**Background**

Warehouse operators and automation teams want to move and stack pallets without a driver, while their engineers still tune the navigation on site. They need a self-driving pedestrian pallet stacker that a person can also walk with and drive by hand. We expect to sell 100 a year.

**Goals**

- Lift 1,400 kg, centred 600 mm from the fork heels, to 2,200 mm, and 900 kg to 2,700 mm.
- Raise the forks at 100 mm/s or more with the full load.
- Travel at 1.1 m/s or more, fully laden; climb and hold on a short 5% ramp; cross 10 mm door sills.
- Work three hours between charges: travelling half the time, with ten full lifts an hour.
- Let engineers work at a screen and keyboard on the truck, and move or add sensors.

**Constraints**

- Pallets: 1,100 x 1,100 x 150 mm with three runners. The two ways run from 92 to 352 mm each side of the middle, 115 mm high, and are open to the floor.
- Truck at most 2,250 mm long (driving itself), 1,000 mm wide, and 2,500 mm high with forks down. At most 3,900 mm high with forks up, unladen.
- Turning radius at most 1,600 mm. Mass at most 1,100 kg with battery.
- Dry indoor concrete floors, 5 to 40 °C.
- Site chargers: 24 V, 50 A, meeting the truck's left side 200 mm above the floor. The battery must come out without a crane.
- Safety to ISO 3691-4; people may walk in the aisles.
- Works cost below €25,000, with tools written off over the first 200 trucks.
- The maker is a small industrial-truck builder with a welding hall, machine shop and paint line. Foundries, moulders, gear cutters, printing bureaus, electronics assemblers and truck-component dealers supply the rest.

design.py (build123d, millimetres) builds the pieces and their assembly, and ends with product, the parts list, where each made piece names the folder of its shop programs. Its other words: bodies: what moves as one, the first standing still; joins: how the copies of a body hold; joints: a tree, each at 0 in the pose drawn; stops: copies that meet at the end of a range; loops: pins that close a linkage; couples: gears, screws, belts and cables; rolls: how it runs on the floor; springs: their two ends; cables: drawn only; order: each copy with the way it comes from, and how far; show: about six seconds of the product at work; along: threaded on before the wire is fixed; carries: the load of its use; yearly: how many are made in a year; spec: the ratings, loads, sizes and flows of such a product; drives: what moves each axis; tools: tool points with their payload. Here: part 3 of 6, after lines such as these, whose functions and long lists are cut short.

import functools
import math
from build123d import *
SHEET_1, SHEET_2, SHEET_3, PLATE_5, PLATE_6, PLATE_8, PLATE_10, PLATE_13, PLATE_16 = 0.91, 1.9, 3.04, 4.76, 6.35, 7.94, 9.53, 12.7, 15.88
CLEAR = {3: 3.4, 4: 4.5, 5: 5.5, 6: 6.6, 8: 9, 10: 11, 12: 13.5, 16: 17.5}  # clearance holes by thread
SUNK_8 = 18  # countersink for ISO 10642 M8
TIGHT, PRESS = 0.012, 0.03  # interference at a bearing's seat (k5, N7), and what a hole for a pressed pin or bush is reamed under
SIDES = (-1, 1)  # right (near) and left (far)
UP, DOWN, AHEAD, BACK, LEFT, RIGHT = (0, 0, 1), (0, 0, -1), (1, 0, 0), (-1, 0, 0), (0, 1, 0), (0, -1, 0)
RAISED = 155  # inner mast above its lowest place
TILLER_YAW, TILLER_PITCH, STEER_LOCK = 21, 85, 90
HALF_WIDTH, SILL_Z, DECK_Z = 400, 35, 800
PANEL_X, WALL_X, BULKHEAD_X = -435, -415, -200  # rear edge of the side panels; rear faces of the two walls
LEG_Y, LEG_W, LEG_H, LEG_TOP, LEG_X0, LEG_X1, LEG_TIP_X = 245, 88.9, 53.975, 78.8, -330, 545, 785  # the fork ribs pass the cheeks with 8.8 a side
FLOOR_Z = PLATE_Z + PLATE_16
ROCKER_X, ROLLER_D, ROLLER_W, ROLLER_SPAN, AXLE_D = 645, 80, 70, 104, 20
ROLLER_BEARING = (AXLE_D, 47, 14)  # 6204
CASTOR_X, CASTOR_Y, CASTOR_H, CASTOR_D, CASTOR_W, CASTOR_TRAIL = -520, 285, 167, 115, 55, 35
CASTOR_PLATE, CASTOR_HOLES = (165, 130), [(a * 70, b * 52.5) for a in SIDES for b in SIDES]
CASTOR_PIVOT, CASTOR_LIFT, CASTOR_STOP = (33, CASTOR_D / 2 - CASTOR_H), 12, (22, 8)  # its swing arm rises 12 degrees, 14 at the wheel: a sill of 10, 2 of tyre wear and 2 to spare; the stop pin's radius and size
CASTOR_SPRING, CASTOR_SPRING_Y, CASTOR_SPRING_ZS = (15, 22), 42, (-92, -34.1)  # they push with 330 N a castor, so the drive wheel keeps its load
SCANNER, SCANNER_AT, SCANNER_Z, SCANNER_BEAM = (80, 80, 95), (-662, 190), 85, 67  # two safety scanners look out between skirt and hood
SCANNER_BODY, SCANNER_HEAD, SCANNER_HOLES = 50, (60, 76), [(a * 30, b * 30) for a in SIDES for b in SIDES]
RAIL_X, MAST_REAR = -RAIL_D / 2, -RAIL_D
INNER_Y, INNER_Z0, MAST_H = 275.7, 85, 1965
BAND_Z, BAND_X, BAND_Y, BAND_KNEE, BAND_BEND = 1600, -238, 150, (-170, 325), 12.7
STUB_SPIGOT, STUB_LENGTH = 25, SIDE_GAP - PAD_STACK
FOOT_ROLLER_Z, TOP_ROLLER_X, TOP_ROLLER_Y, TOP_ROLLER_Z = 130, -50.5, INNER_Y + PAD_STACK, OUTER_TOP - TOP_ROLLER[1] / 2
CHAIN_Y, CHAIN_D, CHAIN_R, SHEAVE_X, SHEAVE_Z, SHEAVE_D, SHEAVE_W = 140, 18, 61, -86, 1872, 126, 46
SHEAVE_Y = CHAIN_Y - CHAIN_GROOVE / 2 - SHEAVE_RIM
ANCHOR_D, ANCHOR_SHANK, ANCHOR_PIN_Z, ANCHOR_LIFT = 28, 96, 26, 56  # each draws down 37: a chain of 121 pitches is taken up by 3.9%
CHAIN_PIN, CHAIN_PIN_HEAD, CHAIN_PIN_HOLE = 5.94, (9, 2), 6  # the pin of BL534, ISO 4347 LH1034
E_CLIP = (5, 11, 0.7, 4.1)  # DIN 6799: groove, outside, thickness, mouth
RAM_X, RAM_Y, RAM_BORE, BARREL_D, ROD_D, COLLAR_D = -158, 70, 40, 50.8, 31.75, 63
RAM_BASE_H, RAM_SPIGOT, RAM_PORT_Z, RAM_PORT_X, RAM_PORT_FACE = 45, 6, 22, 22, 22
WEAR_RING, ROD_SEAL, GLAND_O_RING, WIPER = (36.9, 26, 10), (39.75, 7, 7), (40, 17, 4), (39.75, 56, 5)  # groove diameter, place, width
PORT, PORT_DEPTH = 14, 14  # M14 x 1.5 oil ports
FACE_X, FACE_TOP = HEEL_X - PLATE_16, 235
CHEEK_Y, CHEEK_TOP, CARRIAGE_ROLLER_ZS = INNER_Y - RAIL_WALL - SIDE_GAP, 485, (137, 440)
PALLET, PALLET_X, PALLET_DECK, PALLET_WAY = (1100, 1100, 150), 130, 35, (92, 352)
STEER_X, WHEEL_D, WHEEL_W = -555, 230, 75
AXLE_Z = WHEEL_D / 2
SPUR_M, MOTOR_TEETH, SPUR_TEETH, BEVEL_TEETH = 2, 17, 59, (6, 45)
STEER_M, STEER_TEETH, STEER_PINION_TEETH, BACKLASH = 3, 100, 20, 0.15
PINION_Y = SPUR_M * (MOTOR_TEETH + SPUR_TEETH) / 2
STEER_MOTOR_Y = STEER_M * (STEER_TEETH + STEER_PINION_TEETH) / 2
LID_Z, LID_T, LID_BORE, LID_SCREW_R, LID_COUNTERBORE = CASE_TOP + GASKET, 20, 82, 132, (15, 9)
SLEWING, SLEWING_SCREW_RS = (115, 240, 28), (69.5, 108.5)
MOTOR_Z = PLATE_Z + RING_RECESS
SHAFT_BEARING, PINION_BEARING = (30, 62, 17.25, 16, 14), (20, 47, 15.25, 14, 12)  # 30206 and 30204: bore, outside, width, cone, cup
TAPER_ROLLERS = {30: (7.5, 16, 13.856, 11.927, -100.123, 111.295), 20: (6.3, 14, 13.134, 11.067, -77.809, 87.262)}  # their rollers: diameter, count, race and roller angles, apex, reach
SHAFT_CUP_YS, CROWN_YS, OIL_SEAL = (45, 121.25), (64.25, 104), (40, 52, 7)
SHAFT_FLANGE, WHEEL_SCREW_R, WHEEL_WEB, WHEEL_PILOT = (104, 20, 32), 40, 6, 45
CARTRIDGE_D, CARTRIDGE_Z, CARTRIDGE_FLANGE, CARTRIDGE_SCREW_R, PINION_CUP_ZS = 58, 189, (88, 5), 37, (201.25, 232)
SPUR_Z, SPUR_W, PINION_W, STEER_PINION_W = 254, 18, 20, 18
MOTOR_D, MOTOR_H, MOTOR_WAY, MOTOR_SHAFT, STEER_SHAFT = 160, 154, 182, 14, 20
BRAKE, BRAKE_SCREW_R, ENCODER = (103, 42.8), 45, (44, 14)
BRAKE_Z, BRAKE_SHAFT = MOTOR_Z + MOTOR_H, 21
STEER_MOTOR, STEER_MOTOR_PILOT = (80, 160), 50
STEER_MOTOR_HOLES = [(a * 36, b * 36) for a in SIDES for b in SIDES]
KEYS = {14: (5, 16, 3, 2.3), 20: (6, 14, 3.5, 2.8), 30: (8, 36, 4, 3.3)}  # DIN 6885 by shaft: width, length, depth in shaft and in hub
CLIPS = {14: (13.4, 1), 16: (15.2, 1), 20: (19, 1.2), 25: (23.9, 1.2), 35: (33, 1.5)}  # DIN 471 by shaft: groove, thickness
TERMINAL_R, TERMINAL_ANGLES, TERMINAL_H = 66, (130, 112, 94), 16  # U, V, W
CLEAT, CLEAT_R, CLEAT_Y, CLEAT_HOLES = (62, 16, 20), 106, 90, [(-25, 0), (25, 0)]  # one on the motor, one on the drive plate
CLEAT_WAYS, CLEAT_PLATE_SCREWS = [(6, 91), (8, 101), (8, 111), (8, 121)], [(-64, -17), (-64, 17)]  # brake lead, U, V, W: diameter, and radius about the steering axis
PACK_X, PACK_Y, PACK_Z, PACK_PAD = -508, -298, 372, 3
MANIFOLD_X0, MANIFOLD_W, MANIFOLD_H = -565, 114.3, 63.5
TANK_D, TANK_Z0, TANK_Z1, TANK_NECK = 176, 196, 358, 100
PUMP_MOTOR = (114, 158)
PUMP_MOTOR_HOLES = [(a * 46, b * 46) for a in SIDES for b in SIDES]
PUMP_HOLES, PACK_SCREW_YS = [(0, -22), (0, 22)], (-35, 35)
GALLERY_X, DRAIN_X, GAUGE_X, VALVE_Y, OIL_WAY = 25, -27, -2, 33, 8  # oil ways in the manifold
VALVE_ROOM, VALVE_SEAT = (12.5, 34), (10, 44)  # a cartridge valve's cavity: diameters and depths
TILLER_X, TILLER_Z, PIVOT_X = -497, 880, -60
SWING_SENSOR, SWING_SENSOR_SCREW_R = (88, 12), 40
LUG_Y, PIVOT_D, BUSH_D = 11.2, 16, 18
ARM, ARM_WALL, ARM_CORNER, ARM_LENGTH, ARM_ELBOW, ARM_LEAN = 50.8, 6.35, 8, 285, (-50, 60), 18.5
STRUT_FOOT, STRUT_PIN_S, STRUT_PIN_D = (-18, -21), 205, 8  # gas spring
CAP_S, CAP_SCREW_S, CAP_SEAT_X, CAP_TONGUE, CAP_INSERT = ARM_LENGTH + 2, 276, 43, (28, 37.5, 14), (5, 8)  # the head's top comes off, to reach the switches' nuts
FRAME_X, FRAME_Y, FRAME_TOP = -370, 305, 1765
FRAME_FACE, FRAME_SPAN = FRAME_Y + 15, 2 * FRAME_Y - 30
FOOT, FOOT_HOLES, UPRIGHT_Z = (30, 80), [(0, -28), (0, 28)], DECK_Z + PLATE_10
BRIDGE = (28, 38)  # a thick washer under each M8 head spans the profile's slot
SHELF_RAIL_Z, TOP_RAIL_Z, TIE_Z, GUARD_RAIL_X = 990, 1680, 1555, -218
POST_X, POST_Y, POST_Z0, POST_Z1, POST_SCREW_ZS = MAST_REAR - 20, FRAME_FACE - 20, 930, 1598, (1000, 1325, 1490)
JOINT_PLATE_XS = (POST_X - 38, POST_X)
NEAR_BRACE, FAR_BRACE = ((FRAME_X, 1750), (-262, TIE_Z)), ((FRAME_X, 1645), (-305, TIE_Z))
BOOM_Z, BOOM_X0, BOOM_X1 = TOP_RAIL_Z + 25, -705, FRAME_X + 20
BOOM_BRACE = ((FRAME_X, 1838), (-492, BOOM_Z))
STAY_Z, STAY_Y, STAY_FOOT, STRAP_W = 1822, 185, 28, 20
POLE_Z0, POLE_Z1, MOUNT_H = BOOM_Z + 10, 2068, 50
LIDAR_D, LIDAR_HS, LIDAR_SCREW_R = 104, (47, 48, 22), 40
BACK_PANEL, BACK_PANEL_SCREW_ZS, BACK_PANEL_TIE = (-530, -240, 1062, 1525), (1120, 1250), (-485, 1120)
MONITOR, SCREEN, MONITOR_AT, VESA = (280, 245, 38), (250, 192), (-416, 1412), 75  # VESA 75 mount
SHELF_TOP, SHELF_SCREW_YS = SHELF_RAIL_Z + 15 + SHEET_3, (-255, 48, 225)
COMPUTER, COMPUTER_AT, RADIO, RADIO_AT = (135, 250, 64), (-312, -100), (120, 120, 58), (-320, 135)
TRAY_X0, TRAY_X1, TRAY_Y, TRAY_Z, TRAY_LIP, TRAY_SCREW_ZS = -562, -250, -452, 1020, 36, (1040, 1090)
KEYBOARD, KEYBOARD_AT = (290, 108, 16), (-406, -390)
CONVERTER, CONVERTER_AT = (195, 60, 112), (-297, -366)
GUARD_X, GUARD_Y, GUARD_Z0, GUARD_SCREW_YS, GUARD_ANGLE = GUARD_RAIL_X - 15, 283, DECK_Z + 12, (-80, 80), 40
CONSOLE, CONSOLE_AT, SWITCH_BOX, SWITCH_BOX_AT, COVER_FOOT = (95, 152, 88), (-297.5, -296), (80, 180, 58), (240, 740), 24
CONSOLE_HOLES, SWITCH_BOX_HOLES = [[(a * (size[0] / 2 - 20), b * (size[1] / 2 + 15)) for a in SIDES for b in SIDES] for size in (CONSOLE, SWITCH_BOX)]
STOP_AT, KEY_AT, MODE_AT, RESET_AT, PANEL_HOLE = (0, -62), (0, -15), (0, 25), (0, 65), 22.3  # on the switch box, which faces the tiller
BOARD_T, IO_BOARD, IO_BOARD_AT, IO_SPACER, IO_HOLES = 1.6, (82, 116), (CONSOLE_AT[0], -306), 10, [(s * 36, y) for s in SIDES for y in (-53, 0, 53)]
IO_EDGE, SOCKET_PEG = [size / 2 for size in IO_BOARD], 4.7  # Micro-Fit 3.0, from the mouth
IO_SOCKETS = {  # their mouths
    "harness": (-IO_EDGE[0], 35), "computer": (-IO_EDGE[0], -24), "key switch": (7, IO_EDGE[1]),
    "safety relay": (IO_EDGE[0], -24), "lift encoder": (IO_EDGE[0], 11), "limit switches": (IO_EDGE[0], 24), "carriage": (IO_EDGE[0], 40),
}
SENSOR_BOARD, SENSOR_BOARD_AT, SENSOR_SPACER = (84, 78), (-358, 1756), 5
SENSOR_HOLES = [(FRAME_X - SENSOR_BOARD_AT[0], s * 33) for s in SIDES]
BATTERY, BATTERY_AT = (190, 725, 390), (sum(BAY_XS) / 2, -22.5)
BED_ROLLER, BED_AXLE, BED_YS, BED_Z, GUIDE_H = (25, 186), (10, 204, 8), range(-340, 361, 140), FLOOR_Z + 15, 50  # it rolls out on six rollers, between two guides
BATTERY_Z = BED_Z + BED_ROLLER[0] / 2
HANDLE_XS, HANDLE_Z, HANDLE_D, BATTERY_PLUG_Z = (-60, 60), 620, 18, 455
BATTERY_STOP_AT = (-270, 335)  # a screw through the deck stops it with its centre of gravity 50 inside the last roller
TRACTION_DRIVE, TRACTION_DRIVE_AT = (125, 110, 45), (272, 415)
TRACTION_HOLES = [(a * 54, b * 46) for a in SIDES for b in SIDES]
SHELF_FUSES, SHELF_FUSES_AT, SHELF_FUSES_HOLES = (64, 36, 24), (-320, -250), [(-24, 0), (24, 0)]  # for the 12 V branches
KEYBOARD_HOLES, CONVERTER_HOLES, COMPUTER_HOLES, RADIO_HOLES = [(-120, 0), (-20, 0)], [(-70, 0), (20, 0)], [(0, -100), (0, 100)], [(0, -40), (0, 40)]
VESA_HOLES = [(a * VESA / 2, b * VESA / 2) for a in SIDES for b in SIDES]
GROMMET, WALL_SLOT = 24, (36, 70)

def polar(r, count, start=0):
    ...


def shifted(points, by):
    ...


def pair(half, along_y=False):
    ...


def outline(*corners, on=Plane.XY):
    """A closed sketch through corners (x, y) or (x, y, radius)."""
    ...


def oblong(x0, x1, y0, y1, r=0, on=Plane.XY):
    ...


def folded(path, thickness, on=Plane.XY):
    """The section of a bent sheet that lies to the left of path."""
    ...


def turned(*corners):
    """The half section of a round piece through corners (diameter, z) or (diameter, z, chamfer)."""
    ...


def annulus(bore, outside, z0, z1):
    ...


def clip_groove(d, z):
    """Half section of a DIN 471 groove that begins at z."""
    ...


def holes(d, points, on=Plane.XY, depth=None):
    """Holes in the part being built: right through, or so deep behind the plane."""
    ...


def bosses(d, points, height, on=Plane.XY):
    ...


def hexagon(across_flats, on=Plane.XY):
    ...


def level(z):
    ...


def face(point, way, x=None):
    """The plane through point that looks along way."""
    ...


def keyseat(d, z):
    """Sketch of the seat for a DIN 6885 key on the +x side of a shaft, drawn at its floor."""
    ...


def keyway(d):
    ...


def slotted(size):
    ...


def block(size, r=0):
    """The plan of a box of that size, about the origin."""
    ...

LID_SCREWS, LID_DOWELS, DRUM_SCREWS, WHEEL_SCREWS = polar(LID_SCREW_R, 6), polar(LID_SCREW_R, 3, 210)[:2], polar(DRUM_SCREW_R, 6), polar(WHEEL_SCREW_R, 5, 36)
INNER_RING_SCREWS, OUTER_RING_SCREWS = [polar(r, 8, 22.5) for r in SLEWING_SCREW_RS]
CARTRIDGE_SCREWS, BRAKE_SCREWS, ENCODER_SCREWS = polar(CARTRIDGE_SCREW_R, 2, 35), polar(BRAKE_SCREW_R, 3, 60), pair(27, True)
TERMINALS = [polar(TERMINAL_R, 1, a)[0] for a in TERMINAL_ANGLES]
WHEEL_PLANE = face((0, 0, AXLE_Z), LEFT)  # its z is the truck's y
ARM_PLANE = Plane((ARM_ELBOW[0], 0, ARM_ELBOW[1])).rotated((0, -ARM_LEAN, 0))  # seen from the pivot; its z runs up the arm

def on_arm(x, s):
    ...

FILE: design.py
# ================================================================ aluminium frame
def profile(size, length, tapped=(), across_x=(), across_y=(), thread=8):
    """A T-slot profile along z, with the ends in tapped threaded, and screw holes across it."""
    with BuildPart() as piece:
        extrude(slotted(size), length)
        for end in tapped:
            holes(8 if size > 20 else 5, [(0, 0)], level(length) if end else face((0, 0, 0), DOWN), 22 if size > 20 else 16)
        for plane, places in ((Plane.YZ, across_x), (Plane.XZ, across_y)):
            if places:
                holes(CLEAR[thread], [(0, z) for z in places], plane)
    return piece.part


def make_upright():
    return profile(30, FRAME_TOP - UPRIGHT_Z, [0], [TIE_Z - UPRIGHT_Z], [SHELF_RAIL_Z - UPRIGHT_Z, TOP_RAIL_Z - UPRIGHT_Z])


def make_upright_foot():
    with BuildPart() as foot:
        extrude(block(FOOT, 4), PLATE_10)
        holes(CLEAR[8], FOOT_HOLES)
        with Locations(*under(Pos(), [(0, 0)])):
            CounterSinkHole(CLEAR[8] / 2, SUNK_8 / 2, counter_sink_angle=90)
    return foot.part


def make_slot_washer():
    with BuildPart() as washer:
        extrude(block(BRIDGE, 3), PLATE_6)
        holes(CLEAR[8], [(0, 0)])
    return washer.part


def make_cross_rail():
    return profile(30, FRAME_SPAN, [0, 1])


def make_top_rail():
    return profile(30, FRAME_SPAN, [0, 1], across_y=[FRAME_SPAN / 2], thread=5)


def make_frame_tie():
    return profile(30, POST_X - 20 - FRAME_X - 15, [0], [GUARD_RAIL_X - FRAME_X - 15])


def make_frame_post():
    return profile(40, POST_Z1 - POST_Z0, across_x=[z - POST_Z0 for z in POST_SCREW_ZS])


def make_lidar_pole():
    return profile(20, POLE_Z1 - POLE_Z0, [0, 1])


def make_sensor_boom():
    return profile(20, BOOM_X1 - BOOM_X0, [0], across_y=[FRAME_X - BOOM_X0], thread=5)


def strap(span, thread):
    with BuildPart() as piece:
        with BuildSketch():
            with Locations((span / 2, 0)):
                SlotCenterToCenter(span, STRAP_W)
        extrude(amount=SHEET_3)
        holes(CLEAR[thread], [(0, 0), (span, 0)])
    return piece.part


def make_near_brace():
    return strap(math.dist(*NEAR_BRACE), 6)


def make_far_brace():
    return strap(math.dist(*FAR_BRACE), 6)


def make_boom_brace():
    return strap(math.dist(*BOOM_BRACE), 5)


def make_joint_plate():
    return strap(JOINT_PLATE_XS[1] - JOINT_PLATE_XS[0], 6)


def make_pole_stay():
    """Drawn from the middle of the top rail's upper face."""
    high = STAY_Z - TOP_RAIL_Z - 15
    path = [(-STAY_Y - STAY_FOOT, 0), (-STAY_Y, 0, 2 * SHEET_3 + 1), (-10, high, 2 * SHEET_3 + 1), (-10, high + STAY_FOOT)]
    with BuildPart() as stay:
        extrude(folded(path, SHEET_3, Plane.YZ), STRAP_W / 2, both=True)
        holes(CLEAR[6], [(0, -STAY_Y - 18)])
        holes(CLEAR[5], [(0, high + 18)], Plane.XZ)
    return stay.part


def make_lidar_mount():
    with BuildPart() as mount:
        revolve(turned((CLEAR[5], 0), (24, 0, 1), (24, 18), (31, 24), (31, MOUNT_H, 1), (CLEAR[5], MOUNT_H)), Axis.Z)
    return mount.part


def make_lidar_plate():
    with BuildPart() as plate:
        extrude(block((LIDAR_D + 12, LIDAR_D + 12), 20), PLATE_5)
        with Locations((0, 0, PLATE_5)):
            CounterSinkHole(CLEAR[5] / 2, 5.6, counter_sink_angle=90)
        holes(CLEAR[4], polar(LIDAR_SCREW_R, 4, 45))
    return plate.part


def make_monitor_panel():
    with BuildPart() as panel:
        extrude(oblong(*BACK_PANEL, 6), SHEET_3)
        holes(CLEAR[6], [(FRAME_X, z) for z in BACK_PANEL_SCREW_ZS])
        holes(10, [BACK_PANEL_TIE])  # for a cable tie
        with Locations(*under(Pos(*MONITOR_AT), VESA_HOLES)):
            CounterSinkHole(CLEAR[4] / 2, 4.5, counter_sink_angle=90)
    return panel.part


SHELF_UNIT_SCREWS = shifted(COMPUTER_HOLES, COMPUTER_AT) + shifted(RADIO_HOLES, RADIO_AT) + shifted(SHELF_FUSES_HOLES, SHELF_FUSES_AT)


def make_computer_shelf():
    with BuildPart() as shelf:
        extrude(oblong(FRAME_X - 15, GUARD_X - 8, -270, 240, 6), SHEET_3)
        holes(CLEAR[6], [(FRAME_X, y) for y in SHELF_SCREW_YS])
        holes(CLEAR[4], SHELF_UNIT_SCREWS)
    return shelf.part


def make_keyboard_tray():
    top, bend = TRAY_SCREW_ZS[1] + 12, PLATE_5 + 1
    path = [(-FRAME_FACE, top), (-FRAME_FACE, TRAY_Z - PLATE_5, bend + PLATE_5), (TRAY_Y + PLATE_5, TRAY_Z - PLATE_5, bend), (TRAY_Y + PLATE_5, TRAY_Z - TRAY_LIP)]
    edge = TRAY_Z + 26
    with BuildPart() as tray:
        extrude(folded(path[::-1], PLATE_5, Plane.YZ.offset(TRAY_X0)), TRAY_X1 - TRAY_X0)
        extrude(outline((TRAY_X0, 0), (TRAY_X1, 0), (TRAY_X1, edge, 6), (FRAME_X + 15, edge, 4), (FRAME_X + 15, top, 6), (FRAME_X - 15, top, 6), (FRAME_X - 15, edge, 4), (TRAY_X0, edge, 6), on=Plane.XZ), -2 * TRAY_Y, mode=Mode.INTERSECT)
        holes(CLEAR[6], [(FRAME_X, z) for z in TRAY_SCREW_ZS], Plane.XZ)
        holes(CLEAR[4], shifted(KEYBOARD_HOLES, KEYBOARD_AT) + shifted(CONVERTER_HOLES, CONVERTER_AT), level(TRAY_Z))
    return tray.part


def make_mast_guard():
    with BuildPart() as guard:
        extrude(oblong(-GUARD_Y, GUARD_Y, GUARD_Z0, TIE_Z + 15, 10), SHEET_3)
        holes(8, [(s * 200, TIE_Z) for s in SIDES] + [(y, DECK_Z + 28) for y in GUARD_SCREW_YS])
    return guard.part


def make_guard_angle():
    """Drawn from its outer corner."""
    with BuildPart() as angle:
        extrude(folded([(-GUARD_ANGLE, 0), (0, 0, 2 * SHEET_3 + 1), (0, GUARD_ANGLE)], SHEET_3, Plane.XZ), GUARD_SCREW_YS[1] + 15, both=True)
        holes(CLEAR[6], [(-28, y) for y in GUARD_SCREW_YS])
        holes(CLEAR[6], [(y, 28) for y in GUARD_SCREW_YS], Plane.YZ)
    return angle.part


def hat_cover(size, screws, switches=()):
    """A hat section with two flaps; cables pass under the flaps."""
    (x, y), top, inner, outer = (size[0] / 2, size[1] / 2), size[2], 2, 2 + SHEET_2
    hat = [(-y - COVER_FOOT, 0), (SHEET_2 - y, 0, outer), (SHEET_2 - y, top - SHEET_2, inner), (y - SHEET_2, top - SHEET_2, inner), (y - SHEET_2, 0, outer), (y + COVER_FOOT, 0)]
    with BuildPart() as cover:
        extrude(folded(hat, SHEET_2, Plane.YZ), x - 7, both=True)
        extrude(folded([(x, 26), (x, top, outer), (-x, top, outer), (-x, 26)], SHEET_2, Plane.XZ), y - 7, both=True)
        holes(CLEAR[5], screws)
        if switches:
            holes(PANEL_HOLE, switches)
    return cover.part


def make_console():
    return hat_cover(CONSOLE, CONSOLE_HOLES)


def make_switch_box():
    return hat_cover(SWITCH_BOX, SWITCH_BOX_HOLES, [STOP_AT, KEY_AT, MODE_AT, RESET_AT])


def make_heat_plate():
    with BuildPart() as plate:
        extrude(block((TRACTION_DRIVE[0] + 10, TRACTION_DRIVE[1] + 10), 5), PLATE_6)
        holes(CLEAR[6], TRACTION_HOLES)
    return plate.part


def make_io_board():
    with BuildPart() as board:
        extrude(block(IO_BOARD), BOARD_T)
        holes(3.2, IO_HOLES)
        for name, (x, y) in IO_SOCKETS.items():  # the sockets' pegs
            x, y = (x, y - SOCKET_PEG) if y == IO_EDGE[1] else (x - math.copysign(SOCKET_PEG, x), y)
            holes(3, [(x, y + s * 5.35) for s in SIDES] if name == "harness" else [(x, y)])
    return board.part


def make_sensor_board():
    with BuildPart() as board:
        extrude(block(SENSOR_BOARD), BOARD_T)
        holes(3.2, SENSOR_HOLES)
    return board.part


# ================================================================ standard parts
HEADS = {  # thread: across, high, key
    "ISO4762": {3: (5.5, 3, 2.5), 4: (7, 4, 3), 5: (8.5, 5, 4), 6: (10, 6, 5), 8: (13, 8, 6), 10: (16, 10, 8), 12: (18, 12, 10)},
    "ISO7380": {3: (5.7, 1.65, 2), 4: (7.6, 2.2, 2.5), 5: (9.5, 2.75, 3), 6: (10.5, 3.3, 4), 8: (14, 4.4, 5)},
    "ISO10642": {4: (8.96, 2.48, 2.5), 5: (11.2, 3.1, 3), 8: (17.92, 4.96, 5), 12: (26.88, 7.44, 8)},
    "ISO4026": {6: (6, 0, 3)},
    "ISO4017": {10: (16, 6.4, 0)},
}


@functools.cache
def make_screw(name):
    standard, size = name.split(" M")
    d, length = map(int, size.split("x"))
    across, high, key = HEADS[standard][d]
    head = {"ISO4762": [(d, 0), (across, 0), (across, high, d / 10), (0, high)], "ISO7380": [(d, 0), (across, 0), (across, high / 6), (0.85 * across, 0.58 * high), (0.45 * across, high), (0, high)], "ISO10642": [(d, -high), (across, 0), (0, 0)]}.get(standard, [(d, 0), (0, 0)])
    with BuildPart() as screw:
        revolve(turned((0, -length), (d, -length, d / 10), *head), Axis.Z)
        if key:
            extrude(hexagon(key, level(head[-1][1])), -0.45 * d, mode=Mode.SUBTRACT)
        else:
            extrude(hexagon(across), high)
    return screw.part


def make_nut(d, across, high):
    with BuildPart() as nut:
        extrude(hexagon(across), high)
        holes(d, [(0, 0)])
    return nut.part


def make_shaft_nut(d, outside, high):
    with BuildPart() as nut:
        revolve(turned((d, 0), (outside, 0, 1), (outside, high, 1), (d, high)), Axis.Z)
        with PolarLocations(outside / 2, 4):
            Box(4, 4, 2 * high, mode=Mode.SUBTRACT)
    return nut.part


def make_washer(bore, outside, thickness):
    with BuildPart() as washer:
        revolve(annulus(bore, outside, 0, thickness), Axis.Z)
    return washer.part


def make_dowel(d, length):
    with BuildPart() as dowel:
        revolve(turned((0, 0), (d, 0, d / 10), (d, length, d / 10), (0, length)), Axis.Z)
    return dowel.part


def make_circlip(d):
    groove, thickness = CLIPS[d]
    with BuildPart() as clip:
        with BuildSketch():
            Circle(groove / 2 + 0.12 * d)
            with Locations((0, -groove / 2 - 0.08 * d)):
                Rectangle(0.45 * d, 0.16 * d)
            Circle(groove / 2, mode=Mode.SUBTRACT)
            Rectangle(0.14 * d, d, align=(Align.CENTER, Align.MAX), mode=Mode.SUBTRACT)
        extrude(amount=thickness)
    return clip.part


def make_e_clip():
    groove, outside, thickness, mouth = E_CLIP
    with BuildPart() as clip:
        revolve(annulus(groove, outside, 0, thickness), Axis.Z)
        extrude(oblong(0, outside, -mouth / 2, mouth / 2), thickness, mode=Mode.SUBTRACT)
    return clip.part


def make_key(d):
    """The key for a shaft of that size."""
    width, length = KEYS[d][:2]
    with BuildPart() as key:
        with BuildSketch():
            SlotOverall(length, width)
        extrude(amount=min(width, 7))
        chamfer(key.edges().group_by(Axis.Z)[0] + key.edges().group_by(Axis.Z)[-1], 0.3)
    return key.part


def race(bore, outside, width, gap):
    """The line along which a ball bearing's rings meet."""
    d, ball = bore + 0.32 * (outside - bore) + gap, 0.2 * (outside - bore)
    return [(d, 0), (d, width / 4), (d + ball, width / 2), (d, 3 * width / 4), (d, width)]


def make_inner_ring(bore, outside, width):
    with BuildPart() as ring:
        revolve(turned((bore, 0, 0.5), *race(bore, outside, width, 0), (bore, width, 0.5)), Axis.Z)
    return ring.part


def make_outer_ring(bore, outside, width):
    with BuildPart() as ring:
        revolve(turned((outside, 0, 1), *race(bore, outside, width, 0.1), (outside, width, 1)), Axis.Z)
    return ring.part


def make_taper_cup(bore, outside, width, cone, cup):
    """Its back lies on z = 0."""
    _, _, angle, _, apex, _ = TAPER_ROLLERS[bore]
    small, large = [2 * (0.04 + (z - apex) * math.tan(math.radians(angle))) for z in (0, cup)]
    with BuildPart() as ring:
        revolve(turned((small, 0), (outside, 0, 0.6), (outside, cup), (large, cup)), Axis.Z)
    return ring.part


def make_taper_cone(bore, outside, width, cone, cup):
    """The inner ring with its rollers and cage."""
    roller, count, angle, lean, apex, reach = TAPER_ROLLERS[bore]
    half, long = math.radians(angle - lean), 0.68 * cone
    low, high = width - 0.87 * cone, width - 0.19 * cone
    small, large = [2 * ((z - apex) * math.tan(math.radians(lean) - half) + 0.05) for z in (low, high)]
    cage, flare = (bore + outside) / 4 + 0.2 * roller, 0.41 * cone * math.tan(math.radians(lean))
    with BuildPart() as ring:
        with Locations((0, 0, (low + high) / 2)):
            Cone(cage - flare, cage + flare, 0.82 * cone)
            Cone(cage - flare - 0.12 * roller, cage + flare - 0.12 * roller, 0.82 * cone, mode=Mode.SUBTRACT)
        with Locations(*[Rot(0, 0, 360 * k / count) * Pos(0, 0, apex) * Rot(0, lean, 0) * Pos(0, 0, reach) for k in range(count)]):
            Cone((reach - long / 2) * math.tan(half), (reach + long / 2) * math.tan(half), long)
        ribs = small + 0.24 * roller, large + 0.7 * roller
        revolve(turned((bore, width - cone), (ribs[0], width - cone), (ribs[0], low), (small, low), (large, high), (ribs[1], high), (ribs[1], width), (bore, width, 0.6)), Axis.Z)
    return ring.part


def make_o_ring(bore, cord):
    with BuildPart() as ring:
        Torus((bore + cord) / 2, cord / 2)
    return ring.part

def make_hammer_nut(size, thread):
    long, wide, thick, bevel, neck = {20: (10, 5.8, 3.1, 1, 1.3), 30: (16, 7.8, 4.2, 1.8, 1.6)}[size]
    with BuildPart() as nut:
        extrude(outline((-long / 2, 0), (-long / 2, bevel - thick), (bevel - long / 2, -thick), (long / 2 - bevel, -thick), (long / 2, bevel - thick), (long / 2, 0), on=Plane.YZ), wide / 2, both=True)
        extrude(block((wide, wide)), neck)
        holes(thread, [(0, 0)])
    return nut.part


def make_threaded_plug(d, reach, across, high, *more, bore=0):
    """A screw-in part: its thread under z = 0, a hexagon, then rounds (diameter, length)."""
    with BuildPart() as plug:
        bosses(d, [(0, 0)], reach, level(-reach))
        extrude(hexagon(across), high)
        for diameter, length in more:
            bosses(diameter, [(0, 0)], length, level(high))
            high += length
        if bore:
            holes(bore, [(0, 0)])
    return plug.part


def make_cartridge_valve(across, high, *more):
    with BuildPart() as valve:
        add(make_threaded_plug(PORT, 12, across, high, *more))
        revolve(turned((0, -12), (9, -12), (9, -VALVE_ROOM[1]), (VALVE_SEAT[0] - 0.04, -VALVE_ROOM[1]), (VALVE_SEAT[0] - 0.04, 2 - VALVE_SEAT[1], 0.5), (0, 2 - VALVE_SEAT[1])), Axis.Z)
    return valve.part


def make_bleed_plug():
    with BuildPart() as plug:
        revolve(turned((0, -8), (8, -8, 0.5), (8, 0), (0, 0)), Axis.Z)
        extrude(hexagon(4), -4, mode=Mode.SUBTRACT)
    return plug.part


def make_anchor_pin():
    (head, high), grip = CHAIN_PIN_HEAD, ANCHOR_D + 0.2
    with BuildPart() as pin:
        revolve(turned((0, -high), (head, -high, 0.5), (head, 0), (CHAIN_PIN, 0), (CHAIN_PIN, grip + 4, 0.6), (0, grip + 4)), Axis.Z)
        revolve(annulus(E_CLIP[0], head, grip, grip + E_CLIP[2] + 0.1), Axis.Z, mode=Mode.SUBTRACT)
    return pin.part


def make_cap_insert():
    with BuildPart() as insert:
        revolve(annulus(4, CAP_INSERT[0], -CAP_INSERT[1], 0), Axis.Z)
    return insert.part


def make_cable_gland():
    with BuildPart() as gland:
        add(make_threaded_plug(12, 8, 15, 3.5, (12, 2), (16.7, 16.5)))
        chamfer(gland.edges().group_by(Axis.Z)[-1], 2)
        holes(6, [(0, 0)])
    return gland.part


def make_cable_cleat():
    with BuildPart() as cleat:
        extrude(block(CLEAT, 3), CLEAT[2])
        holes(CLEAR[5], CLEAT_HOLES)
        for d, r in CLEAT_WAYS:
            holes(d, [(CLEAT_R - r, CLEAT[2] / 2)], Plane.XZ)
    return cleat.part


def make_unit_box(size, thread=0, places=(), depth=8, r=4):
    """A boxed unit that stands on z = 0, with tapped holes underneath."""
    with BuildPart() as box:
        extrude(block(size, r), size[2])
        chamfer(box.edges().group_by(Axis.Z)[-1], r / 2)
        if thread:
            holes(thread, [(x, -y) for x, y in places], face((0, 0, 0), DOWN), depth)
    return box.part


def make_flanged_box(size, body, thread, places, studs=(), flange=4):
    """A unit on a flange with screw holes, and terminal studs on top."""
    with BuildPart() as box:
        extrude(block(size, 4), flange)
        extrude(block(body, 4), size[2] - 8 * bool(studs))
        holes(CLEAR[thread], places)
        if studs:
            bosses(10, studs, size[2])
    return box.part


# ================================================================ bought units
def make_load_roller():
    seat, width = ROLLER_BEARING[1] - TIGHT, ROLLER_BEARING[2]
    half = ROLLER_W / 2
    with BuildPart() as roller:
        revolve(turned((seat, -half), (ROLLER_D, -half, 3), (ROLLER_D, half, 3), (seat, half), (seat, half - width), (40, half - width), (40, width - half), (seat, width - half)), Axis.Z)
    return roller.part


def make_castor_plate():
    with BuildPart() as plate:
        extrude(block(CASTOR_PLATE, 10), -13)
        revolve(turned((0, -13), (66, -13), (66, -22), (18, -22), (18, -34.2), (28, -34.2), (28, -40), (0, -40)), Axis.Z)
        holes(CLEAR[10], CASTOR_HOLES)
    return plate.part


CASTOR_SEATS, ARM_YS = shifted(pair(CASTOR_SPRING_Y, True), (-CASTOR_TRAIL, 0)), (CASTOR_W / 2 + 0.3, CASTOR_W / 2 + 9)


def make_castor_fork():
    (x, z), web, inner = CASTOR_PIVOT, CASTOR_SPRING_ZS[1], ARM_YS[1] + 0.3
    with BuildPart() as fork:
        extrude(oblong(-50, x + 14, -CASTOR_SPRING_Y - 12, CASTOR_SPRING_Y + 12, 10, level(web)), 12)
        for side in SIDES:
            leg = face((0, side * inner, 0), (0, side, 0), (-side, 0, 0))
            extrude(outline(*[(-side * a, b, *r) for a, b, *r in ((-12, web), (2, z - 14, 8), (x + 14, z - 14, 12), (x + 14, web))], on=leg), 8)
            bosses(CASTOR_STOP[1], [(-side * (x - CASTOR_STOP[0]), z)], 8, leg.offset(-8))
        bosses(12, [CASTOR_PIVOT], 2 * inner, Plane.XZ.offset(-inner))
        bosses(CASTOR_SPRING[0] - 1, CASTOR_SEATS, 6, level(web - 6))
        holes(18.1, [(0, 0)], level(0), 36)
    return fork.part


def make_castor_arm():
    """The ends of its stop hole meet the fork's pin."""
    (x, z), (radius, pin), (inner, outer), lift = CASTOR_PIVOT, CASTOR_STOP, ARM_YS, math.radians(CASTOR_LIFT)
    with BuildPart() as arm:
        extrude(oblong(-CASTOR_TRAIL - 16, x + 10, z - 16, z + 12, 9, Plane.XZ), outer, both=True)
        extrude(oblong(-CASTOR_D, x - 9, -inner, inner, on=level(-CASTOR_H)), CASTOR_H, mode=Mode.SUBTRACT)
        bosses(20, [(-CASTOR_TRAIL, z)], 2 * outer, Plane.XZ.offset(-outer))
        bosses(CASTOR_SPRING[1] + 2, CASTOR_SEATS, 8, level(CASTOR_SPRING_ZS[0] - 8))
        bosses(CASTOR_SPRING[0] - 1, CASTOR_SEATS, 6, level(CASTOR_SPRING_ZS[0]))
        holes(12.1, [CASTOR_PIVOT], Plane.XZ)
        holes(pin + 4 * radius * math.sin(lift / 4), [(x - radius * math.cos(lift / 2), z - radius * math.sin(lift / 2))], Plane.XZ)
    return arm.part


def make_castor_wheel():
    half = CASTOR_W / 2
    with BuildPart() as wheel:
        revolve(turned((20.1, -half), (CASTOR_D, -half, 5), (CASTOR_D, half, 5), (20.1, half)), Axis.Z)
    return wheel.part


def make_wheel_centre():
    half, rim = WHEEL_W / 2, WHEEL_D - 40
    with BuildPart() as centre:
        revolve(turned((WHEEL_PILOT, WHEEL_WEB), (rim - 20, WHEEL_WEB), (rim - 14, -half), (rim, -half), (rim, half), (rim - 14, half), (rim - 20, SHAFT_FLANGE[1]), (WHEEL_PILOT, SHAFT_FLANGE[1], 1)), Axis.Z)
        holes(CLEAR[10], WHEEL_SCREWS)
    return centre.part


def make_wheel_tyre():
    half = WHEEL_W / 2
    with BuildPart() as tyre:
        revolve(turned((WHEEL_D - 40, -half), (WHEEL_D, -half, 5), (WHEEL_D, half, 5), (WHEEL_D - 40, half)), Axis.Z)
    return tyre.part


BEVEL_RS, BEVEL_SLOPE = (45.5, 67.5), BEVEL_TEETH[0] / BEVEL_TEETH[1]  # the teeth's ends, from the wheel's axis


def make_crown_wheel():
    (r0, r1), (y0, y1), d = BEVEL_RS, CROWN_YS, SHAFT_BEARING[0]
    with BuildPart() as wheel:
        revolve(turned((d, y0), (50, y0), (50, 88), (2 * r0, 88), (2 * r0, PINION_Y + r0 * BEVEL_SLOPE), (2 * r1, PINION_Y + r1 * BEVEL_SLOPE), (2 * r1, y1 - 4), (42, y1 - 4), (42, y1), (d, y1)), Axis.Z)
        extrude(keyway(d), y1, mode=Mode.SUBTRACT)
    return wheel.part


def make_bevel_pinion():
    """Drawn from the floor up."""
    (r0, r1), d, top = BEVEL_RS, PINION_BEARING[0], SPUR_Z + SPUR_W
    collar = PINION_CUP_ZS[0] - PINION_BEARING[2]
    with BuildPart() as shaft:
        revolve(turned((0, AXLE_Z + r0), (2 * r0 * BEVEL_SLOPE - 0.2, AXLE_Z + r0), (2 * r1 * BEVEL_SLOPE - 0.2, AXLE_Z + r1 + 0.5), (27, AXLE_Z + r1 + 0.5), (27, collar), (d + TIGHT, collar), (d + TIGHT, top - 1, 0.5), (17, top - 1), (17, top + 10, 1), (0, top + 10)), Axis.Z)
        extrude(keyseat(d, SPUR_Z + 7), 10, mode=Mode.SUBTRACT)
    return shaft.part


def make_lip_seal(bore, outside, width):
    """A ring with a lip: shaft seal, cup or wiper."""
    middle = (bore + outside) / 2
    with BuildPart() as seal:
        revolve(turned((bore, 0), (outside, 0), (outside, width), (middle + 2, width), (middle, width / 2), (middle - 2, width), (bore, width)), Axis.Z)
    return seal.part


def slewing_race(gap):
    high = SLEWING[2]
    return [(172 + gap, 0), (172 + gap, high / 2 - 6), (184 + gap, high / 2), (172 + gap, high / 2 + 6), (172 + gap, high)]


def make_slewing_inner_ring():
    with BuildPart() as ring:
        revolve(turned((SLEWING[0], 0, 0.5), *slewing_race(0), (SLEWING[0], SLEWING[2], 0.5)), Axis.Z)
        holes(CLEAR[8], INNER_RING_SCREWS)
    return ring.part


def make_slewing_outer_ring():
    with BuildPart() as ring:
        revolve(turned((SLEWING[1], 0, 1), *slewing_race(0.1), (SLEWING[1], SLEWING[2], 1)), Axis.Z)
        holes(8, OUTER_RING_SCREWS)
    return ring.part


def make_traction_stator():
    """Its flange lies on z = 0; its bearings and shaft seal are inside."""
    with BuildPart() as stator:
        revolve(turned((20.1, -33), (78, -33, 2), (78, -4), (SLEWING[0] - 0.05, -4, 0.5), (SLEWING[0] - 0.05, 0), (MOTOR_D, 0), (MOTOR_D, MOTOR_H, 3), (20.1, MOTOR_H), (20.1, 131), (91, 131), (91, 19), (20.1, 19)), Axis.Z)
        for z in range(32, 130, 16):
            revolve(annulus(MOTOR_D - 12, MOTOR_D + 2, z, z + 9), Axis.Z, mode=Mode.SUBTRACT)  # cooling ribs
        bosses(10, TERMINALS, TERMINAL_H, level(MOTOR_H))
        holes(8, INNER_RING_SCREWS, face((0, 0, 0), DOWN), 19)
        holes(5, BRAKE_SCREWS + CLEAT_PLATE_SCREWS, level(MOTOR_H), 12)
    return stator.part


MOTOR_PINION_Z = SPUR_Z + (SPUR_W - PINION_W) / 2
STEER_PINION_Z = LID_Z + (LID_T - STEER_PINION_W) / 2


def make_traction_rotor():
    foot, d = MOTOR_PINION_Z - MOTOR_Z, MOTOR_SHAFT
    with BuildPart() as rotor:
        revolve(turned((0, foot - 4), (d, foot - 4, 0.5), (d, foot + PINION_W), (20, foot + PINION_W), (20, 19.1), (90, 19.1), (90, 130.9), (20, 130.9), (20, MOTOR_H + 0.1), (d, MOTOR_H + 0.1), (d, MOTOR_H + BRAKE_SHAFT, 0.5), (0, MOTOR_H + BRAKE_SHAFT)), Axis.Z)
        holes(5, [(0, 0)], level(MOTOR_H + BRAKE_SHAFT), 10)
        revolve(clip_groove(d, foot - CLIPS[d][1] - 0.1), Axis.Z, mode=Mode.SUBTRACT)
        for z in (foot + PINION_W / 2, MOTOR_H + 11):
            extrude(keyseat(d, z), 10, mode=Mode.SUBTRACT)
    return rotor.part


def make_brake_body():
    with BuildPart() as body:
        revolve(turned((78, 0), (BRAKE[0], 0), (BRAKE[0], BRAKE[1], 1), (20, BRAKE[1]), (20, 21), (31, 21), (31, 7.2), (78, 7.2)), Axis.Z)
        holes(5.3, BRAKE_SCREWS)
        holes(3, ENCODER_SCREWS, level(BRAKE[1]), 8)
    return body.part


def make_brake_disc():
    with BuildPart() as disc:
        revolve(turned((MOTOR_SHAFT, 0.1), (77, 0.1), (77, 7.1), (30, 7.1), (30, 20.1), (MOTOR_SHAFT, 20.1)), Axis.Z)
        extrude(keyway(MOTOR_SHAFT), 21, mode=Mode.SUBTRACT)
    return disc.part


def make_encoder_body():
    d, high = ENCODER
    with BuildPart() as body:
        revolve(turned((31, 0), (62, 0), (62, 3), (d, 3), (d, high, 1), (0, high), (0, high - 2), (31, high - 2)), Axis.Z)
        holes(CLEAR[3], ENCODER_SCREWS)
    return body.part


def make_encoder_disc():
    """Its stem screws into the motor's shaft, so that the brake lifts off a short shaft end."""
    high = BRAKE[1] + 1 - BRAKE_SHAFT
    with BuildPart() as disc:
        revolve(turned((0, -8), (5, -8, 0.5), (5, 0), (12, 0), (12, high), (24, high), (24, high + 8), (0, high + 8)), Axis.Z)
        extrude(hexagon(4, level(high + 8)), -4, mode=Mode.SUBTRACT)
    return disc.part


def make_steering_motor():
    d, high = STEER_MOTOR
    with BuildPart() as case:
        extrude(block((90, 90), 8), 10)
        revolve(turned((0, -12), (STEER_MOTOR_PILOT - 0.1, -12, 1), (STEER_MOTOR_PILOT - 0.1, 0), (d, 0), (d, 70, 1), (d - 6, 70), (d - 6, high - 18, 2), (56, high - 18), (56, high, 2), (0, high)), Axis.Z)
        revolve(turned((0, -12), (25.1, -12), (25.1, 10), (40, 10), (40, 20.2), (0, 20.2)), Axis.Z, mode=Mode.SUBTRACT)
        holes(CLEAR[6], STEER_MOTOR_HOLES)
    return case.part


def make_steering_output():
    foot, d = STEER_PINION_Z - FLOOR_Z, STEER_SHAFT
    with BuildPart() as shaft:
        revolve(turned((0, foot - 5), (d, foot - 5, 0.5), (d, foot + STEER_PINION_W), (25, foot + STEER_PINION_W), (25, 10.1), (39, 10.1), (39, 20.1), (0, 20.1)), Axis.Z)
        revolve(clip_groove(d, foot - CLIPS[d][1] - 0.1), Axis.Z, mode=Mode.SUBTRACT)
        extrude(keyseat(d, foot + STEER_PINION_W / 2), 10, mode=Mode.SUBTRACT)
    return shaft.part


def make_pump_motor():
    d, high = PUMP_MOTOR
    with BuildPart() as motor:
        extrude(block((110, 110), 9), 8)
        revolve(turned((12, -36), (18, -36), (18, 0), (d - 6, 0), (d - 6, 8), (d, 11), (d, high - 26), (d - 4, high - 26), (d - 4, high, 8), (0, high), (0, -22), (12, -22)), Axis.Z)
        holes(CLEAR[6], PUMP_MOTOR_HOLES)
        bosses(10, [(-20, high - 14), (20, high - 14)], d / 2 + 10, Plane.XZ.offset(-d / 2 - 10))  # terminals
    return motor.part


def make_gear_pump():
    with BuildPart() as pump:
        revolve(turned((0, -24), (TANK_NECK, -24, 2), (TANK_NECK, 0), (12, 0), (12, MANIFOLD_H - 24), (0, MANIFOLD_H - 24)), Axis.Z)
        extrude(block((44, 64), 10), -77)
        revolve(turned((0, -77), (16, -77), (16, -150), (28, -150), (28, -168), (0, -168)), Axis.Z)  # suction strainer
        holes(CLEAR[8], PUMP_HOLES)
        holes(6, [(DRAIN_X, s * VALVE_Y) for s in SIDES])
        holes(6, [(GALLERY_X, -VALVE_Y)], depth=18)
    return pump.part


def tank_body(wall):
    with BuildPart() as body:
        revolve(outline((0, TANK_Z0 + wall), (TANK_D / 2 - wall, TANK_Z0 + wall, 42 - wall), (TANK_D / 2 - wall, TANK_Z1 - wall, 8 - wall), (TANK_NECK / 2 + 3 - wall, TANK_Z1 - wall), (TANK_NECK / 2 + 3 - wall, PACK_Z - 1), (0, PACK_Z - 1), on=Plane.XZ), Axis.Z)
    return body.part


def make_wear_ring():
    groove, _, width = WEAR_RING
    with BuildPart() as ring:
        revolve(annulus(groove, RAM_BORE - 0.06, 0, width - 0.3), Axis.Z, 330)
    return ring.part


def make_oil_tank():
    with BuildPart() as tank:
        add(tank_body(0))
        bosses(20, [(-70, 0)], 16, level(TANK_Z1 - 3))  # filler and breather
        add(tank_body(3), mode=Mode.SUBTRACT)
    return tank.part


def make_tank_clamp():
    with BuildPart() as clamp:
        revolve(annulus(TANK_NECK + 6, TANK_NECK + 8, 0, 10), Axis.Z)
        extrude(oblong(-14, 14, -TANK_NECK / 2 - 14, -TANK_NECK / 2 - 3.5), 10)
    return clamp.part


def make_hose_elbow():
    with BuildPart() as elbow:
        add(make_threaded_plug(PORT, 12, 19, 8, (18, 20)))
        bosses(18, [(0, 19)], 36, Plane.YZ)
        holes(OIL_WAY, [(0, 0)], level(22), 40)
        holes(OIL_WAY, [(0, 19)], Plane.YZ.offset(36), 36)
    return elbow.part


def make_hose_tee():
    with BuildPart() as tee:
        extrude(oblong(-14, 30, -14, 14), 10)
        extrude(block((28, 28)), RAM_PORT_Z + 14)
        bosses(18, [(0, RAM_PORT_Z)], 88, Plane.XZ.offset(-44))
        bosses(18, [(0, RAM_PORT_Z)], 34, Plane.YZ.offset(-44))
        holes(OIL_WAY, [(0, RAM_PORT_Z)], Plane.XZ)
        holes(OIL_WAY - 1, [(0, RAM_PORT_Z)], Plane.YZ, 44)
        holes(6, [(22, 0)])
    return tee.part


STRUT_HEAD = on_arm(0, STRUT_PIN_S)
STRUT_LENGTH = math.dist(STRUT_FOOT, STRUT_HEAD)


def make_gas_spring_rod():
    with BuildPart() as rod:
        revolve(turned((0, 0), (8, 0), (8, 130), (14, 130), (14, 140), (0, 140)), Axis.Z)
        bosses(14, [(0, 0)], 2 * LUG_Y - 0.6, Plane.YZ.offset(0.3 - LUG_Y))
        holes(STRUT_PIN_D + 0.1, [(0, 0)], Plane.YZ)
    return rod.part


def make_gas_spring_tube():
    inside = ARM / 2 - ARM_WALL - 0.4
    with BuildPart() as tube:
        revolve(turned((8.1, 112), (18, 112, 1), (18, STRUT_LENGTH - 20, 2), (8, STRUT_LENGTH - 20), (8, STRUT_LENGTH), (0, STRUT_LENGTH), (0, 190), (14.1, 190), (14.1, 126), (8.1, 126)), Axis.Z)
        bosses(14, [(0, STRUT_LENGTH)], 2 * inside, Plane.YZ.offset(-inside))
        holes(STRUT_PIN_D + 0.1, [(0, STRUT_LENGTH)], Plane.YZ)
    return tube.part


def make_pivot_bush():
    with BuildPart() as bush:
        revolve(turned((PIVOT_D + 0.05, -12), (BUSH_D, -12, 0.3), (BUSH_D, 0), (24, 0), (24, 1), (PIVOT_D + 0.05, 1)), Axis.Z)
    return bush.part


def make_swing_sensor():
    with BuildPart() as sensor:
        revolve(annulus(43, SWING_SENSOR[0] + 2, 0, SWING_SENSOR[1]), Axis.Z)
        holes(CLEAR[4], pair(SWING_SENSOR_SCREW_R))
    return sensor.part


def make_reversing_pad():
    with BuildPart() as pad:
        extrude(block((60, 72), 26), 22)
        fillet(pad.edges().group_by(Axis.Z)[-1], 18)
        bosses(30, [(0, 0)], 14, level(-14))
    return pad.part


def make_thumb_wheel():
    with BuildPart() as wheel:
        extrude(outline((0, 17, 9), (-32, 0, 5), (0, -17, 9), (32, 0, 5)), 18)
        bosses(16, [(0, 0)], 20, level(-20))
    return wheel.part


def make_keypad():
    with BuildPart() as keypad:
        extrude(block((40, 66), 6), 3)
        bosses(15, [(0, -21), (0, 0), (0, 21)], 6)  # lower, horn, lift
    return keypad.part


def make_lidar_base():
    with BuildPart() as base:
        revolve(turned((0, 0), (LIDAR_D + 2, 0, 1), (LIDAR_D + 2, LIDAR_HS[0], 2), (0, LIDAR_HS[0])), Axis.Z)
        bosses(14, [(0, 20)], LIDAR_D / 2 + 14, Plane.YZ)  # cable outlet
        holes(4, polar(LIDAR_SCREW_R, 4, 45), face((0, 0, 0), DOWN), 9)
    return base.part


def make_lidar_cap():
    with BuildPart() as cap:
        bosses(LIDAR_D, [(0, 0)], LIDAR_HS[2])
        fillet(cap.edges().group_by(Axis.Z)[-1], 12)
    return cap.part


def make_camera():
    with BuildPart() as camera:
        extrude(block((62, 28), 6), 22)
        bosses(14, pair(19), 27)
        holes(CLEAR[5], [(0, 0)])
    return camera.part


def make_monitor():
    with BuildPart() as monitor:
        add(make_unit_box(MONITOR, 4, VESA_HOLES, r=6))
        wide, high = [size / 2 + 1.5 for size in SCREEN]
        extrude(oblong(-wide, wide, -high, high, on=level(MONITOR[2])), -4, mode=Mode.SUBTRACT)
    return monitor.part


def make_keyboard():
    with BuildPart() as keyboard:
        extrude(oblong(-KEYBOARD[0] / 2, KEYBOARD[0] / 2, -KEYBOARD[1] / 2, KEYBOARD[1] / 2, 5, level(3)), KEYBOARD[2] - 3)
        bosses(14, KEYBOARD_HOLES + [(120, -40), (120, 45)], 3)
        holes(4, KEYBOARD_HOLES, face((0, 0, 0), DOWN), 9)
        with BuildSketch(level(KEYBOARD[2])):
            with GridLocations(19, 19, 14, 5):
                Rectangle(16, 16)
        extrude(amount=3)
    return keyboard.part


def make_computer():
    with BuildPart() as computer:
        add(make_unit_box(COMPUTER, 4, COMPUTER_HOLES))
        with BuildSketch(level(COMPUTER[2])):
            with GridLocations(0, 16, 1, 14):
                Rectangle(COMPUTER[0] + 2, 9)
        extrude(amount=-14, mode=Mode.SUBTRACT)  # cooling fins
    return computer.part


def make_battery():
    """The hatch is bolted to the posts of its handle, and so holds it in place."""
    end, reach = face((0, BATTERY[1] / 2, 0), LEFT), HALF_WIDTH - BATTERY_AT[1] - BATTERY[1] / 2
    posts, plug = [(x, BATTERY_Z - HANDLE_Z) for x in HANDLE_XS], BATTERY_PLUG_Z - BATTERY_Z
    with BuildPart() as battery:
        add(make_unit_box(BATTERY, r=8))
        extrude(oblong(0, 70, BATTERY[1] / 2, BATTERY[1] / 2 + 40, on=level(plug - 35)), 70)  # sockets for two single-pole plugs, 350 A; pulled, they draw back through the rear wall
        extrude(oblong(*[BATTERY_STOP_AT[0] - BATTERY_AT[0] + s * 15 for s in SIDES], 5, 20, on=level(BATTERY[2])), 15)  # the lug that meets the stop screw
        bosses(HANDLE_D + 4, posts, reach, end)
        bosses(HANDLE_D, [(BATTERY[1] / 2 + reach - 16, HANDLE_Z - BATTERY_Z)], HANDLE_XS[1] - HANDLE_XS[0], Plane.YZ.offset(HANDLE_XS[0]))
        holes(10, posts, end.offset(reach), 20)
    return battery.part


def make_bed_roller():
    d, length = BED_ROLLER
    with BuildPart() as roller:
        revolve(turned((BED_AXLE[0] + 0.1, -length / 2), (d, -length / 2, 1), (d, length / 2, 1), (BED_AXLE[0] + 0.1, length / 2)), Axis.Z)
    return roller.part


def make_bed_axle():
    (d, length, square), tube = BED_AXLE, BED_ROLLER[1] / 2 + 0.2
    with BuildPart() as axle:
        revolve(turned((0, -tube - 2.5), (16, -tube - 2.5), (16, -tube), (d, -tube), (d, tube), (16, tube), (16, tube + 2.5), (0, tube + 2.5)), Axis.Z)
        extrude(block((square, square), 2), length / 2, both=True)
    return axle.part


def make_safety_scanner():
    (neck, head), top = SCANNER_HEAD, SCANNER[2]
    with BuildPart() as scanner:
        add(make_unit_box((*SCANNER[:2], SCANNER_BODY), 5, SCANNER_HOLES))
        revolve(turned((0, SCANNER_BODY), (neck, SCANNER_BODY), (head, top - 10), (head, top, 2), (0, top)), Axis.Z)
    return scanner.part


def make_horn():
    with BuildPart() as horn:
        revolve(turned((CLEAR[6], 0), (24, 0), (24, 6), (66, 10), (66, 18), (24, 22), (CLEAR[6], 22)), Axis.Z)
    return horn.part


def make_panel_switch(*head):
    """A switch for a 22 mm panel hole; head: rounds (diameter, length) over the panel."""
    with BuildPart() as switch:
        bosses(22, [(0, 0)], 46, level(-46))
        z = 0
        for d, length in head:
            bosses(d, [(0, 0)], length, level(z))
            z += length
        fillet(switch.edges().group_by(Axis.Z)[-1], 2)
    return switch.part


def make_proximity_switch():
    with BuildPart() as switch:
        revolve(turned((0, 0), (12, 0), (12, 40), (9, 40), (9, 50), (0, 50)), Axis.Z)
    return switch.part


def make_pitch_switch():
    with BuildPart() as switch:
        revolve(turned((0, 0), (8, 0), (8, 20), (6.5, 20), (6.5, 23), (0, 23)), Axis.Z)
    return switch.part


def make_grommet(hole, plate=PLATE_6):
    """For a plate whose face is z = 0."""
    with BuildPart() as grommet:
        revolve(turned((hole - 4, 2), (hole + 2, 2), (hole + 2, 0), (hole, 0), (hole, -plate), (hole + 1.5, -plate), (hole - 1, -plate - 3), (hole - 4, -plate - 3)), Axis.Z)
    return grommet.part


def make_oval_grommet():
    wide, long = WALL_SLOT
    with BuildPart() as grommet:
        for more, z, high, mode in ((2, 0, 2, Mode.ADD), (0, -PLATE_6, PLATE_6, Mode.ADD), (1.5, -PLATE_6 - 2, 2, Mode.ADD), (-4, -PLATE_6 - 2, PLATE_6 + 4, Mode.SUBTRACT)):
            with BuildSketch(level(z)):
                SlotOverall(long + more, wide + more, rotation=90)
            extrude(amount=high, mode=mode)
    return grommet.part


def make_io_spacer():
    with BuildPart() as spacer:
        add(make_threaded_plug(3, 6, 5.5, IO_SPACER))
        holes(3, [(0, 0)], level(IO_SPACER), 7)
    return spacer.part


def make_pallet():
    (long, wide, high), (y0, y1) = PALLET, PALLET_WAY
    with BuildPart() as pallet:
        extrude(block(PALLET, 45), high)
        for side in SIDES:
            extrude(oblong(side * y0, side * y1, -20, high - PALLET_DECK, 12, Plane.YZ), long, both=True, mode=Mode.SUBTRACT)  # open underneath for the legs
            extrude(oblong(side * y0, side * y1, 24, high - PALLET_DECK - 14, 12, Plane.XZ), wide, both=True, mode=Mode.SUBTRACT)
        with BuildSketch(level(high)):
            with GridLocations(128, 68, 8, 15):
                Rectangle(108, 42)
        extrude(amount=-22, mode=Mode.SUBTRACT)
    return pallet.part


# ================================================================ where each copy stands; of a pair, the first is the near one
def at(point, way, x=None):
    return face(point, way, x).location


def flat(z):
    return Pos(0, 0, z)


def along(y):
    """For a plate drawn in x and z, with its left face at y."""
    return Plane.XZ.offset(-y).location


def across(x):
    """For a plate drawn in y and z, with its rear face at x."""
    return Plane.YZ.offset(x).location


def both(inner, thickness, middle=0):
    """Two plates drawn in x and z, each so far from the middle."""
    return [along(middle - inner), along(middle + inner + thickness)]


def outward(x, y, z):
    return [at((x, s * y, z), (0, s, 0)) for s in SIDES]


def on(place, points, z=0):
    return [place * Pos(*p, z) for p in points]


def under(place, points, z=0):
    return [p * Rot(180, 0, 0) for p in on(place, points, z)]


def moved(places, z):
    return [p * Pos(0, 0, z) for p in places]


def flipped(places, z):
    return [p * Pos(0, 0, z) * Rot(180, 0, 0) for p in places]


def keyed(shaft, d, z):
    return shaft * at((d / 2 - KEYS[d][2], 0, z), AHEAD, UP)


def strap_place(ends, y):
    (x0, z0), (x1, z1) = ends
    return along(y) * Pos(x0, z0) * Rot(0, 0, math.degrees(math.atan2(z1 - z0, x1 - x0)))


HOME, MAST, CARRIAGE, STEERED = Pos(), flat(RAISED), flat(2 * RAISED), Pos(STEER_X, 0, 0)
AXLE, LAYSHAFT, ROTOR = STEERED * WHEEL_PLANE.location, STEERED * Pos(0, PINION_Y) * Rot(0, 0, 90), STEERED * Rot(0, 0, 90)
STEER_SHAFT_AT = Pos(STEER_X, STEER_MOTOR_Y) * Rot(0, 0, 180 / STEER_PINION_TEETH)
PACK = Pos(PACK_X, PACK_Y, PACK_Z)
PACK_SEAT = at((WALL_X, PACK_Y, PACK_Z + MANIFOLD_H / 2), BACK, RIGHT)
YOKE = Pos(TILLER_X, 0, 0) * Rot(0, 0, TILLER_YAW)
PIVOT = YOKE * Pos(PIVOT_X, 0, TILLER_Z)
TILLER = PIVOT * ARM_PLANE.location
STRUT = PIVOT * at((STRUT_FOOT[0], 0, STRUT_FOOT[1]), (STRUT_HEAD[0] - STRUT_FOOT[0], 0, STRUT_HEAD[1] - STRUT_FOOT[1]), LEFT)
RAMS = [Pos(RAM_X, s * RAM_Y) * Rot(0, 0, 90 * s) for s in SIDES]
PIVOTS = [Pos(ROCKER_X, s * LEG_Y, ROLLER_D / 2) for s in SIDES]
ROLLERS = [p * at((x, 0, 0), LEFT) for p in PIVOTS for x, _ in pair(ROLLER_SPAN / 2)]
CASTORS = [Pos(CASTOR_X, s * CASTOR_Y, CASTOR_H) for s in SIDES]
STUBS = [MAST * p for p in outward(RAIL_X, INNER_Y, FOOT_ROLLER_Z)] + [CARRIAGE * p for z in CARRIAGE_ROLLER_ZS for p in outward(RAIL_X, CHEEK_Y, z)]
TOP_ROLLERS = outward(TOP_ROLLER_X, TOP_ROLLER_Y, TOP_ROLLER_Z)
PIN_ENDS = moved(STUBS, STUB_LENGTH) + flipped(TOP_ROLLERS, 0)
SHEAVES = [MAST * p for p in outward(SHEAVE_X, SHEAVE_Y, SHEAVE_Z)]
SEATS = [Pos(SHEAVE_X - CHAIN_R, s * CHAIN_Y, BAND_Z + PLATE_16) for s in SIDES] + [CARRIAGE * Pos(SHEAVE_X + CHAIN_R, s * CHAIN_Y, FACE_TOP) for s in SIDES]
